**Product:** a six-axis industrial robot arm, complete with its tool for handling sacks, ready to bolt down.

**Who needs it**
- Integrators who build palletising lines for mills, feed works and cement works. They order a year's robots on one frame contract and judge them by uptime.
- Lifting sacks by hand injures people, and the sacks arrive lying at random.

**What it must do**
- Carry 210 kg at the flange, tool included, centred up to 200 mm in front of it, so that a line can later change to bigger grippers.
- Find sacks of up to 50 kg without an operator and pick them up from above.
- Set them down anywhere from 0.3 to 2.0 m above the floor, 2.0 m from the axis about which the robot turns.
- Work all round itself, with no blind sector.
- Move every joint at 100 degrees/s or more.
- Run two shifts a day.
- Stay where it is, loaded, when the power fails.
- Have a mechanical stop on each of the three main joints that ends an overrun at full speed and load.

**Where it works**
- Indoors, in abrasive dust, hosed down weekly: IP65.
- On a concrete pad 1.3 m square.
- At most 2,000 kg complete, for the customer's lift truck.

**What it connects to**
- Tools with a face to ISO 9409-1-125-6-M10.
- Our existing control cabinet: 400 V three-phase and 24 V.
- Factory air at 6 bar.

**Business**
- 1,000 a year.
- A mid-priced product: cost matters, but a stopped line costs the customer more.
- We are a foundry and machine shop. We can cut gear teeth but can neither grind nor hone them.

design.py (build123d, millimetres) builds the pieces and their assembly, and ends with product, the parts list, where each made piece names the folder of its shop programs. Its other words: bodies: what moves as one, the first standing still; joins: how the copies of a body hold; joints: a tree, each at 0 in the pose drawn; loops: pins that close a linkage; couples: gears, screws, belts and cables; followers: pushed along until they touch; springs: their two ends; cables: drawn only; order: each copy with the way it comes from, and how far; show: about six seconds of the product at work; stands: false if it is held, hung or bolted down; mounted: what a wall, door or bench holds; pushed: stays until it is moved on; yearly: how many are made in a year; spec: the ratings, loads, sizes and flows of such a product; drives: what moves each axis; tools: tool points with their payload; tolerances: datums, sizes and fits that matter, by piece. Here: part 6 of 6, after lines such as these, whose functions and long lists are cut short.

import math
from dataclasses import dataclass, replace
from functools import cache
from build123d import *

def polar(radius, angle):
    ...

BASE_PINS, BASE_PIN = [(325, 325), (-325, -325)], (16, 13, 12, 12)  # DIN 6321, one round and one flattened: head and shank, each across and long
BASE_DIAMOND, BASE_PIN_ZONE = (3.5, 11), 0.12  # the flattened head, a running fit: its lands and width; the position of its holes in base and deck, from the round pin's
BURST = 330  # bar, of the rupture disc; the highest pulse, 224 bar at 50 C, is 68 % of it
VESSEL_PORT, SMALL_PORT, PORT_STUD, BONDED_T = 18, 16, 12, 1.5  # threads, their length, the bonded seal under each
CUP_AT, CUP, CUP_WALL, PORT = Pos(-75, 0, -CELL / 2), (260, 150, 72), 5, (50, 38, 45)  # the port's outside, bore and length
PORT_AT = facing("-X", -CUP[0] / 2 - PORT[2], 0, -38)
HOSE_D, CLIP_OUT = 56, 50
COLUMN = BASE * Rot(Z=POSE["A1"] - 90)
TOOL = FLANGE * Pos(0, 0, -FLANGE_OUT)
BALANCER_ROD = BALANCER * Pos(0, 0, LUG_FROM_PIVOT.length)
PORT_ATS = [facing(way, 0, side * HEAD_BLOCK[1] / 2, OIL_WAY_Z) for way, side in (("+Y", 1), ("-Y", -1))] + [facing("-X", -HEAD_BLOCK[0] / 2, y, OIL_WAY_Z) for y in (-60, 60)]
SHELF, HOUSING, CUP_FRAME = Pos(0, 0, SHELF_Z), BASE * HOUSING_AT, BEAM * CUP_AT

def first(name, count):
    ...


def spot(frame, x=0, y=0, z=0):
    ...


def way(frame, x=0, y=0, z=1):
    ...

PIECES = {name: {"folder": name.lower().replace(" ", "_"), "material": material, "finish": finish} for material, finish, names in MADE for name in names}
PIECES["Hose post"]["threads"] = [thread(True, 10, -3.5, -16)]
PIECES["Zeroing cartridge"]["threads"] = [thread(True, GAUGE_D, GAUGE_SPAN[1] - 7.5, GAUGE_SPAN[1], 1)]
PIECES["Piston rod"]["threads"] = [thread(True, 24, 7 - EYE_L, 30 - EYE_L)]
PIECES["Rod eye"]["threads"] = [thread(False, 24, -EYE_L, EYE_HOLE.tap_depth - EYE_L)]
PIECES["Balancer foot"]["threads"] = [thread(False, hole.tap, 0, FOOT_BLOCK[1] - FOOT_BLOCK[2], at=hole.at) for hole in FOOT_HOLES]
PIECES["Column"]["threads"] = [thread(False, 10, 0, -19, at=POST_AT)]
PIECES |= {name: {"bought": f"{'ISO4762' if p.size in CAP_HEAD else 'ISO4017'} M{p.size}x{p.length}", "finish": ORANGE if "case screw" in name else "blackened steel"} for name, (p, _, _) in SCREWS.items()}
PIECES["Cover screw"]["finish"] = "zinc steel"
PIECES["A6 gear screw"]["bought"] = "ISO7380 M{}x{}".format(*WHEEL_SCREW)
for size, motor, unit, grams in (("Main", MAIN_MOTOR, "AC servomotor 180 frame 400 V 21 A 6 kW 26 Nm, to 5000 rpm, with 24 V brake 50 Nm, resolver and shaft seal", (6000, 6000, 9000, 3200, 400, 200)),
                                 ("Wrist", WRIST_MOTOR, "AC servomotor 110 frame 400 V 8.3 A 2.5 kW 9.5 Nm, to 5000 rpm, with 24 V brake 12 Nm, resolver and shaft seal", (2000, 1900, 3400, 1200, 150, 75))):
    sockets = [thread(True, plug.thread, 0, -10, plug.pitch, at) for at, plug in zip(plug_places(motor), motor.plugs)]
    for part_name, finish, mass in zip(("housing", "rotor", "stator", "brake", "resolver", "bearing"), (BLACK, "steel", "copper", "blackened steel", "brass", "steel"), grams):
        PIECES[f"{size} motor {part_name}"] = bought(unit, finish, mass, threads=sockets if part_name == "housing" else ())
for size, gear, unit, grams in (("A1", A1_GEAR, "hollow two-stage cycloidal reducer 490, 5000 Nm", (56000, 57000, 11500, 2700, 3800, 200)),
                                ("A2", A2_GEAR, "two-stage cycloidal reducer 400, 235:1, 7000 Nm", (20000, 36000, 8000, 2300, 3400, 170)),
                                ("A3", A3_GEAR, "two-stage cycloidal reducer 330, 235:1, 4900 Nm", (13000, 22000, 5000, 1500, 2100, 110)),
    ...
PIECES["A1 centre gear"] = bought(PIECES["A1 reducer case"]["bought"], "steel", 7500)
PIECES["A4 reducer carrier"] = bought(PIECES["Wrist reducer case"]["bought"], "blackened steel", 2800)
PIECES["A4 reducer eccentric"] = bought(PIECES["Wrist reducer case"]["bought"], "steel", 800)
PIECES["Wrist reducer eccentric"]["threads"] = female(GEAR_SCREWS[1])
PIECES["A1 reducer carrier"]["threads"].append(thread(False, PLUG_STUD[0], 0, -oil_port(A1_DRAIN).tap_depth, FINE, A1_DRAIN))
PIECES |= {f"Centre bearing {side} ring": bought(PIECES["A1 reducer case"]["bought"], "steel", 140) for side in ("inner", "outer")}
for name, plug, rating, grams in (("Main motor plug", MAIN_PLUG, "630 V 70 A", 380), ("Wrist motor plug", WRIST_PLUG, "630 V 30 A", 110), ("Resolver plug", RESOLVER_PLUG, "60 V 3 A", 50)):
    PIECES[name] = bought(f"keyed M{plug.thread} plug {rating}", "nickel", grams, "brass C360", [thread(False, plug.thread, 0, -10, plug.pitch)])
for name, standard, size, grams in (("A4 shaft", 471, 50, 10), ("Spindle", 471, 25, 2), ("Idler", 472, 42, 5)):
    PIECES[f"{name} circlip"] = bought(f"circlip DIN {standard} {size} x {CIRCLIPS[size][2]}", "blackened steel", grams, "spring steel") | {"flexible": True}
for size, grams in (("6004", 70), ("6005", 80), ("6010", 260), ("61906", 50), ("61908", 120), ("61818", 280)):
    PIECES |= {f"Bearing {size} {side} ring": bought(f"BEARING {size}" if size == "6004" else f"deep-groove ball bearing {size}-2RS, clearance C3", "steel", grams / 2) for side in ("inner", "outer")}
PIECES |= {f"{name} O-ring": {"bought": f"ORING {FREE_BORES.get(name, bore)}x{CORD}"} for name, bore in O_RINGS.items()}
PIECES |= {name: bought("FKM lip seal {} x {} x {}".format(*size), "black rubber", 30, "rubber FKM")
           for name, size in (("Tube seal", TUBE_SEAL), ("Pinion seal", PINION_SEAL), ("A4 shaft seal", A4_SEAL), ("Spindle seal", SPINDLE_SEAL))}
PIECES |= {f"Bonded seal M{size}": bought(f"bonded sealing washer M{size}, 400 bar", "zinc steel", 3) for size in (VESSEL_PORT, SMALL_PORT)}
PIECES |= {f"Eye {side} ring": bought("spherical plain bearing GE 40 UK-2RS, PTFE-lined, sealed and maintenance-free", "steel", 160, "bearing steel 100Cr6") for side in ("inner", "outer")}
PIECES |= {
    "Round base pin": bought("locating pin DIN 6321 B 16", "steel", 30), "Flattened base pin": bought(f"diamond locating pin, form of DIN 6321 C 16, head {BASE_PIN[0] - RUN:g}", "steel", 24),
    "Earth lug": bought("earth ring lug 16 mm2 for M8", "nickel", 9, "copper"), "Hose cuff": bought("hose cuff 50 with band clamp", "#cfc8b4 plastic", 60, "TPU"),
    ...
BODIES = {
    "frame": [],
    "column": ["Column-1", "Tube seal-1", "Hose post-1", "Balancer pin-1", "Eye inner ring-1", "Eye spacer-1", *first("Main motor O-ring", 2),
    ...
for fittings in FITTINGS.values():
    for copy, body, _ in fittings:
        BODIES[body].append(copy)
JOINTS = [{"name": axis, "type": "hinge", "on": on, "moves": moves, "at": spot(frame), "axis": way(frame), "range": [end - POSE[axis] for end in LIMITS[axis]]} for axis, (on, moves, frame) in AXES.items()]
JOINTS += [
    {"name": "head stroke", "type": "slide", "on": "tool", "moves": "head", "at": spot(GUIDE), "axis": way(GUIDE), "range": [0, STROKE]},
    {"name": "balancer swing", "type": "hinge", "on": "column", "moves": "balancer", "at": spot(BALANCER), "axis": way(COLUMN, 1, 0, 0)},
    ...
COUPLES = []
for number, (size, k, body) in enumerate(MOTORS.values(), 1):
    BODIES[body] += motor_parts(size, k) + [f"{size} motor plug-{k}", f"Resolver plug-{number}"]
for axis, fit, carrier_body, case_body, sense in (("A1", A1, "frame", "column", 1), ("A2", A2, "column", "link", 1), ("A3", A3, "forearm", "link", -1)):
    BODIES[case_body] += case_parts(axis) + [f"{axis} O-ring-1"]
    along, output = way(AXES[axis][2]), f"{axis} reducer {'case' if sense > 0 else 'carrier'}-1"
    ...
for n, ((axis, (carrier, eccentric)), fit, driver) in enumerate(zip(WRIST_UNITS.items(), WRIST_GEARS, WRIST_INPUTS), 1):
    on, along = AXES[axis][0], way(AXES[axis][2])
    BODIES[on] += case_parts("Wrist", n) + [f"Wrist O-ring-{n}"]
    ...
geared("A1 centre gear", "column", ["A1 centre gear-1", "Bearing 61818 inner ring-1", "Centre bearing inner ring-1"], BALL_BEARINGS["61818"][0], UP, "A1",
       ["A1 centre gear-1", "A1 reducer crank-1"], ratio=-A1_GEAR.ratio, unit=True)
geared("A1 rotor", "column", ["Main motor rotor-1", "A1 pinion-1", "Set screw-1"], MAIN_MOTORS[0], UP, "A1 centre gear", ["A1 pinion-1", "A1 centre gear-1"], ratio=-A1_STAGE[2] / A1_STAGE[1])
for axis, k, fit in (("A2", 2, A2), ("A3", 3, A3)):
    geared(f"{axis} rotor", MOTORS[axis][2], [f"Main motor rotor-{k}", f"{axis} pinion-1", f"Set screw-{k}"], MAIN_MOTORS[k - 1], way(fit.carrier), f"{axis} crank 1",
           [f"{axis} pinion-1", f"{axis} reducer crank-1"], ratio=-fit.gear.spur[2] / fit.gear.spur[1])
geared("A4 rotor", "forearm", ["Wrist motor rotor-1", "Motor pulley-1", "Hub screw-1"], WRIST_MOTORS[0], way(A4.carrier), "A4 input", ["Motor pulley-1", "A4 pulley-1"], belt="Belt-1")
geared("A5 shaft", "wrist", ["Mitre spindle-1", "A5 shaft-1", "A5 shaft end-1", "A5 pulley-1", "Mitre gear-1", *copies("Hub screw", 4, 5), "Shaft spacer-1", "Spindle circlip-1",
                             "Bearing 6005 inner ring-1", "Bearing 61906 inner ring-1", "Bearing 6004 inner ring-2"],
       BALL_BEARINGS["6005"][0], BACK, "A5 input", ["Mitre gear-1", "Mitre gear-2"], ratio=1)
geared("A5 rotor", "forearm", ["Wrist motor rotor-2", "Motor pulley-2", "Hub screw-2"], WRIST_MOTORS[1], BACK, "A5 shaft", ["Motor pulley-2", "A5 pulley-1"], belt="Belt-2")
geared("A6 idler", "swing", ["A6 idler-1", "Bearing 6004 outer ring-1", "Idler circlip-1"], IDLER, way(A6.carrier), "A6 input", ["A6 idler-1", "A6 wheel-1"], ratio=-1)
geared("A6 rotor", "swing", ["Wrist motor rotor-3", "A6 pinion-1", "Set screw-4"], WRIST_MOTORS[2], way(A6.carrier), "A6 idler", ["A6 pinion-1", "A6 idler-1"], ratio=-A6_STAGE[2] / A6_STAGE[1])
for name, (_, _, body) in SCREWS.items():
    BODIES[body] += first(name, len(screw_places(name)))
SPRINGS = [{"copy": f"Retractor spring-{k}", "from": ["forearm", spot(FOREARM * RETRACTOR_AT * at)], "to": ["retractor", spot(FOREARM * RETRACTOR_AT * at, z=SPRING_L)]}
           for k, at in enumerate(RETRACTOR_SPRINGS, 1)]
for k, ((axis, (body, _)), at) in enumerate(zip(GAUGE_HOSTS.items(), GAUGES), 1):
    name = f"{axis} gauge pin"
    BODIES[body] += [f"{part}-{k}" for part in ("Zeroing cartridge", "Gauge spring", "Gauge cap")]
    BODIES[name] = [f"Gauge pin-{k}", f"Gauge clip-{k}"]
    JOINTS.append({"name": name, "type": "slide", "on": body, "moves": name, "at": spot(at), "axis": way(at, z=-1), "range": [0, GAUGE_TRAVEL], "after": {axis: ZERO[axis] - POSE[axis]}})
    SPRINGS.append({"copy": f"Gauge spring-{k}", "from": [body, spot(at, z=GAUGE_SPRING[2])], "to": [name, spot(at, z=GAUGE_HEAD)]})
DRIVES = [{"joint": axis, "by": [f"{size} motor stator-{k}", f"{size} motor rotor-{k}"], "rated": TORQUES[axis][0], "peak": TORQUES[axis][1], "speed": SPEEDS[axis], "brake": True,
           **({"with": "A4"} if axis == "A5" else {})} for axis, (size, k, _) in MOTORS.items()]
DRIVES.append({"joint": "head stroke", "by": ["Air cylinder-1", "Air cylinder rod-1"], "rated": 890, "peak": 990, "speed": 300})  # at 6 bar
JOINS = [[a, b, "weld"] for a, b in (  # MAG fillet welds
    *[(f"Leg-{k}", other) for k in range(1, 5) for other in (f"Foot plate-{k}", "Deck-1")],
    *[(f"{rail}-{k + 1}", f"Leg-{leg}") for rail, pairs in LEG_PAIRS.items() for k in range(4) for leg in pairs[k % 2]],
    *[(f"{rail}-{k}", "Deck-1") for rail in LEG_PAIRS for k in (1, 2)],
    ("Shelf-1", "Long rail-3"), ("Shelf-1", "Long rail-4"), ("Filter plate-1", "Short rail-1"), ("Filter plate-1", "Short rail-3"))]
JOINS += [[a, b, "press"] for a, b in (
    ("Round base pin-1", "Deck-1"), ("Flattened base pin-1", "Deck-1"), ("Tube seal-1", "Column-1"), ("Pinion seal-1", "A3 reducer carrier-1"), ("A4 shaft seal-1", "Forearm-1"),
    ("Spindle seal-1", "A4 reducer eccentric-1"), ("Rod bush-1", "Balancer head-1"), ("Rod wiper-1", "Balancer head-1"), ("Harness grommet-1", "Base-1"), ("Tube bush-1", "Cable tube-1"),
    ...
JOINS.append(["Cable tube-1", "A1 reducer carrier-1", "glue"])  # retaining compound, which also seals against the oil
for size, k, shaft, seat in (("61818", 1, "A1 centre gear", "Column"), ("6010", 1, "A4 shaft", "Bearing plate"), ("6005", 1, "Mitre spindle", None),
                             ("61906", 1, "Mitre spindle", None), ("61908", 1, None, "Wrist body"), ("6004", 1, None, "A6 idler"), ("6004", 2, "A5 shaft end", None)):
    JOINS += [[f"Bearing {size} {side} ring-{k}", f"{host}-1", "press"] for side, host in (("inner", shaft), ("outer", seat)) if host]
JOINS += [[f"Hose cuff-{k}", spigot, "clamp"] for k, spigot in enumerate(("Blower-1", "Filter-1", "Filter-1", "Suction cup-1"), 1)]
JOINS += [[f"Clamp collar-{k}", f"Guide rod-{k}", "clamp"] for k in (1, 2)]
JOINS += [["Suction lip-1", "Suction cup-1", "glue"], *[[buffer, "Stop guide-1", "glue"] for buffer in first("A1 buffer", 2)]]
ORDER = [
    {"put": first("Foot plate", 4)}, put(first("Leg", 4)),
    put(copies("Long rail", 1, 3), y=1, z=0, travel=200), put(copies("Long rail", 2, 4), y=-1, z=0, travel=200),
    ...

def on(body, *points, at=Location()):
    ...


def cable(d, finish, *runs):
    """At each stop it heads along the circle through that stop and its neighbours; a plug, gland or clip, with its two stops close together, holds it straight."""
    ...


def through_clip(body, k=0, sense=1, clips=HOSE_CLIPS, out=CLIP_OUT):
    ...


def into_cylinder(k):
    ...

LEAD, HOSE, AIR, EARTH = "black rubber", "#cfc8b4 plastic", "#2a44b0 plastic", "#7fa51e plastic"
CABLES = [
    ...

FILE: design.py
    cable(HOSE_D, HOSE, on("frame", (619, 20, -95), (622, 25, -30), (690, 110, 85), (850, 260, 130), (935, 330, 185), (830, 400, 330), (600, 450, 590), (300, 455, 780)),
          through_clip("column"), on("column", (-200, 400, 790), (-340, 200, 620), (-320, -60, 420), (-350, -270, 370)),
          on("link", (-435, -40, -90)), through_clip("link"), on("link", (-445, 0, 550)), through_clip("link", 1), on("link", (-450, 12, 1060), (-480, 55, 1160)),
          on("forearm", (-450, 80, 135), (-350, 20, 235), (-250, -160, 270), (-185, -380, 185)), through_clip("forearm", sense=-1), on("forearm", (-170, -800, 150), (-260, -1020, 90)),
          on("tool", (-330, 80, -60), (-440, 0, -290), (-470, -15, -480)), on("head", (-520, -10, 120), (-495, 0, 25), (-410, 0, -32), (-320, 0, -56), (-250, 0, -58))),
    cable(18, LEAD, on("frame", (750, 700, -991), (730, 380, -720), (700, 175, 20), (828, 299, 135), (908, 364, 190), (810, 434, 330), (585, 486, 595), (290, 494, 785)),
          on("column", (36, 482, 840), (-200, 440, 790), (-375, 215, 620), (-356, -45, 420), (-380, -243, 375)), on("link", (-445, 0, -90), (-452, 42, 180), (-445, 39, 550), (-420, 42, 950), (-445, 50, 1050), (-475, 93, 1150)),
          on("forearm", (-448, 119, 138), (-350, 42, 268), (-250, -160, 309), (-185, -385, 226), (-138, -560, 152), (-170, -800, 189), (-240, -1020, 125)),
          on("tool", (-260, 130, 20), (-180, 185, -55), (-120, 150, -70), (-117, 89, -70))),
    cable(5, LEAD, on("column", (36, 482, 840), (-20, 500, 790), (-140, 490, 730), (-235, 465, 690)), on("balancer", (-56, 0, 0), (-57, 0, 70), (-66, 30, 220)),
          on("balancer", (0, -30, 32), (0, -22, 32), at=PORT_ATS[3] * Pos(0, 0, BONDED_T))),
    cable(8, AIR, on("tool", (-102, 30, -180), (-92, 52, -255), (-85, 55, -350), (-82, 33, -425), (-85, 0, -447), (-92, -28, -415), (-99, -10, -346)), into_cylinder(0)),
    cable(8, AIR, on("tool", (-115, 5, -130), (-115, -35, -122), (-112, -36, -72)), into_cylinder(1)),
    cable(7, LEAD, on("tool", (-105, 89, -140), (-85, 130, -148), (110, 130, -165), (220, 85, -220), (320, 35, -235), (375, 18, -180), (385, 12, -97))),
    cable(14, LEAD, on("tool", (-130, 5, -160), (-128, -70, -158), (-155, -128, -155), (-250, -90, -190), (-225, -20, -330), (-270, -20, -480)), on("head", (-305, 0, 190), (-305, 0, 135))),
    cable(8, "#e8335a plastic",
          on("tool", (-102, 5, -165), (-105, -85, -178), (-165, -132, -195), (-290, -60, -240), *[(x - 315 + 2.8 * k, y - 40, -285 - 11.5 * k) for k in range(29) for x, y in [polar(26, 60 * k)]]),
          on("head", (-260, -15, 120), (-260, -15, 92))),
    cable(8, AIR, on("head", (-200, 33, 60), (-180, 62, 58), (-149, 53, 35), (-147, 50, 0))),
]


def pin_holes(z):
    """The flattened pin's hole is placed from the mounting face and the round pin's hole."""
    (x, y), flattened = BASE_PINS
    return {"datums": [[x - BASE_PIN[0], y - BASE_PIN[0], 0], [x, y, z], [*flattened, z]], "features": [{"at": [*flattened, z], "size": "H7", "position": BASE_PIN_ZONE}]}


product = {
    "name": "Six-axis industrial robot, 210 kg, with pedestal and vacuum head",
    "yearly": 1000,
    "pieces": PIECES, "bodies": BODIES, "joins": JOINS, "joints": JOINTS, "couples": COUPLES, "drives": DRIVES, "springs": SPRINGS,
    "loops": [{"between": ["balancer rod", "link"], "at": spot(BALANCER_ROD), "axis": way(COLUMN, 1, 0, 0)}],
    "followers": [{"joint": "trailing stop", "between": ["Trailing stop-1", "Column-1"], "pushed": True}],
    "tools": [{"on": "Tool flange-1", "at": spot(TOOL), "payload_kg": 210}],
    "cables": CABLES, "order": ORDER,
    "tolerances": {"Base": pin_holes(BASE_PIN[1] / 2), "Deck": pin_holes(-BASE_PIN[3] / 2),
                   # The dowel holes of these are reamed to size through both pieces, screwed together, which then stay a pair
                   "together": [["Base", "Stop guide"], ["Swing housing", "Swing cheek"]]},
    "show": [
        {"move": {"A1": -30, "A2": 32, "A3": 8, "A4": 0, "A5": -40, "A6": -30}, "seconds": 1.4},
        {"move": {"head stroke": 130}, "seconds": 0.5},
        {"move": {"A2": -10, "A3": -5, "A5": 15}, "seconds": 1},
        {"move": {"A1": 70, "A2": 25, "A3": -20, "A5": -5, "A6": 150}, "seconds": 1.5},
        {"move": {"A4": 35, "head stroke": 0}, "seconds": 0.7},
        {"move": {"A1": 0, "A2": 0, "A3": 0, "A4": 0, "A5": 0, "A6": 0}, "seconds": 1.4},
    ],
    "stands": False, "mounted": first("Foot plate", 4),
    "spec": {"grams": 1075000 + 530000 + 35000, "volts": 400,
             "loads": [{"on": "Tool flange-1", "newtons": 2060, "way": [0, 0, -1]}, {"in": "Balancer barrel-1", "bar": BURST}],
             "flows": [{"of": "air", "bar": 0.3, "in": spot(CUP_FRAME, 21, 21, -CUP[2] - 2), "out": spot(CUP_FRAME * PORT_AT, z=-4), "bore": 20}]},
}
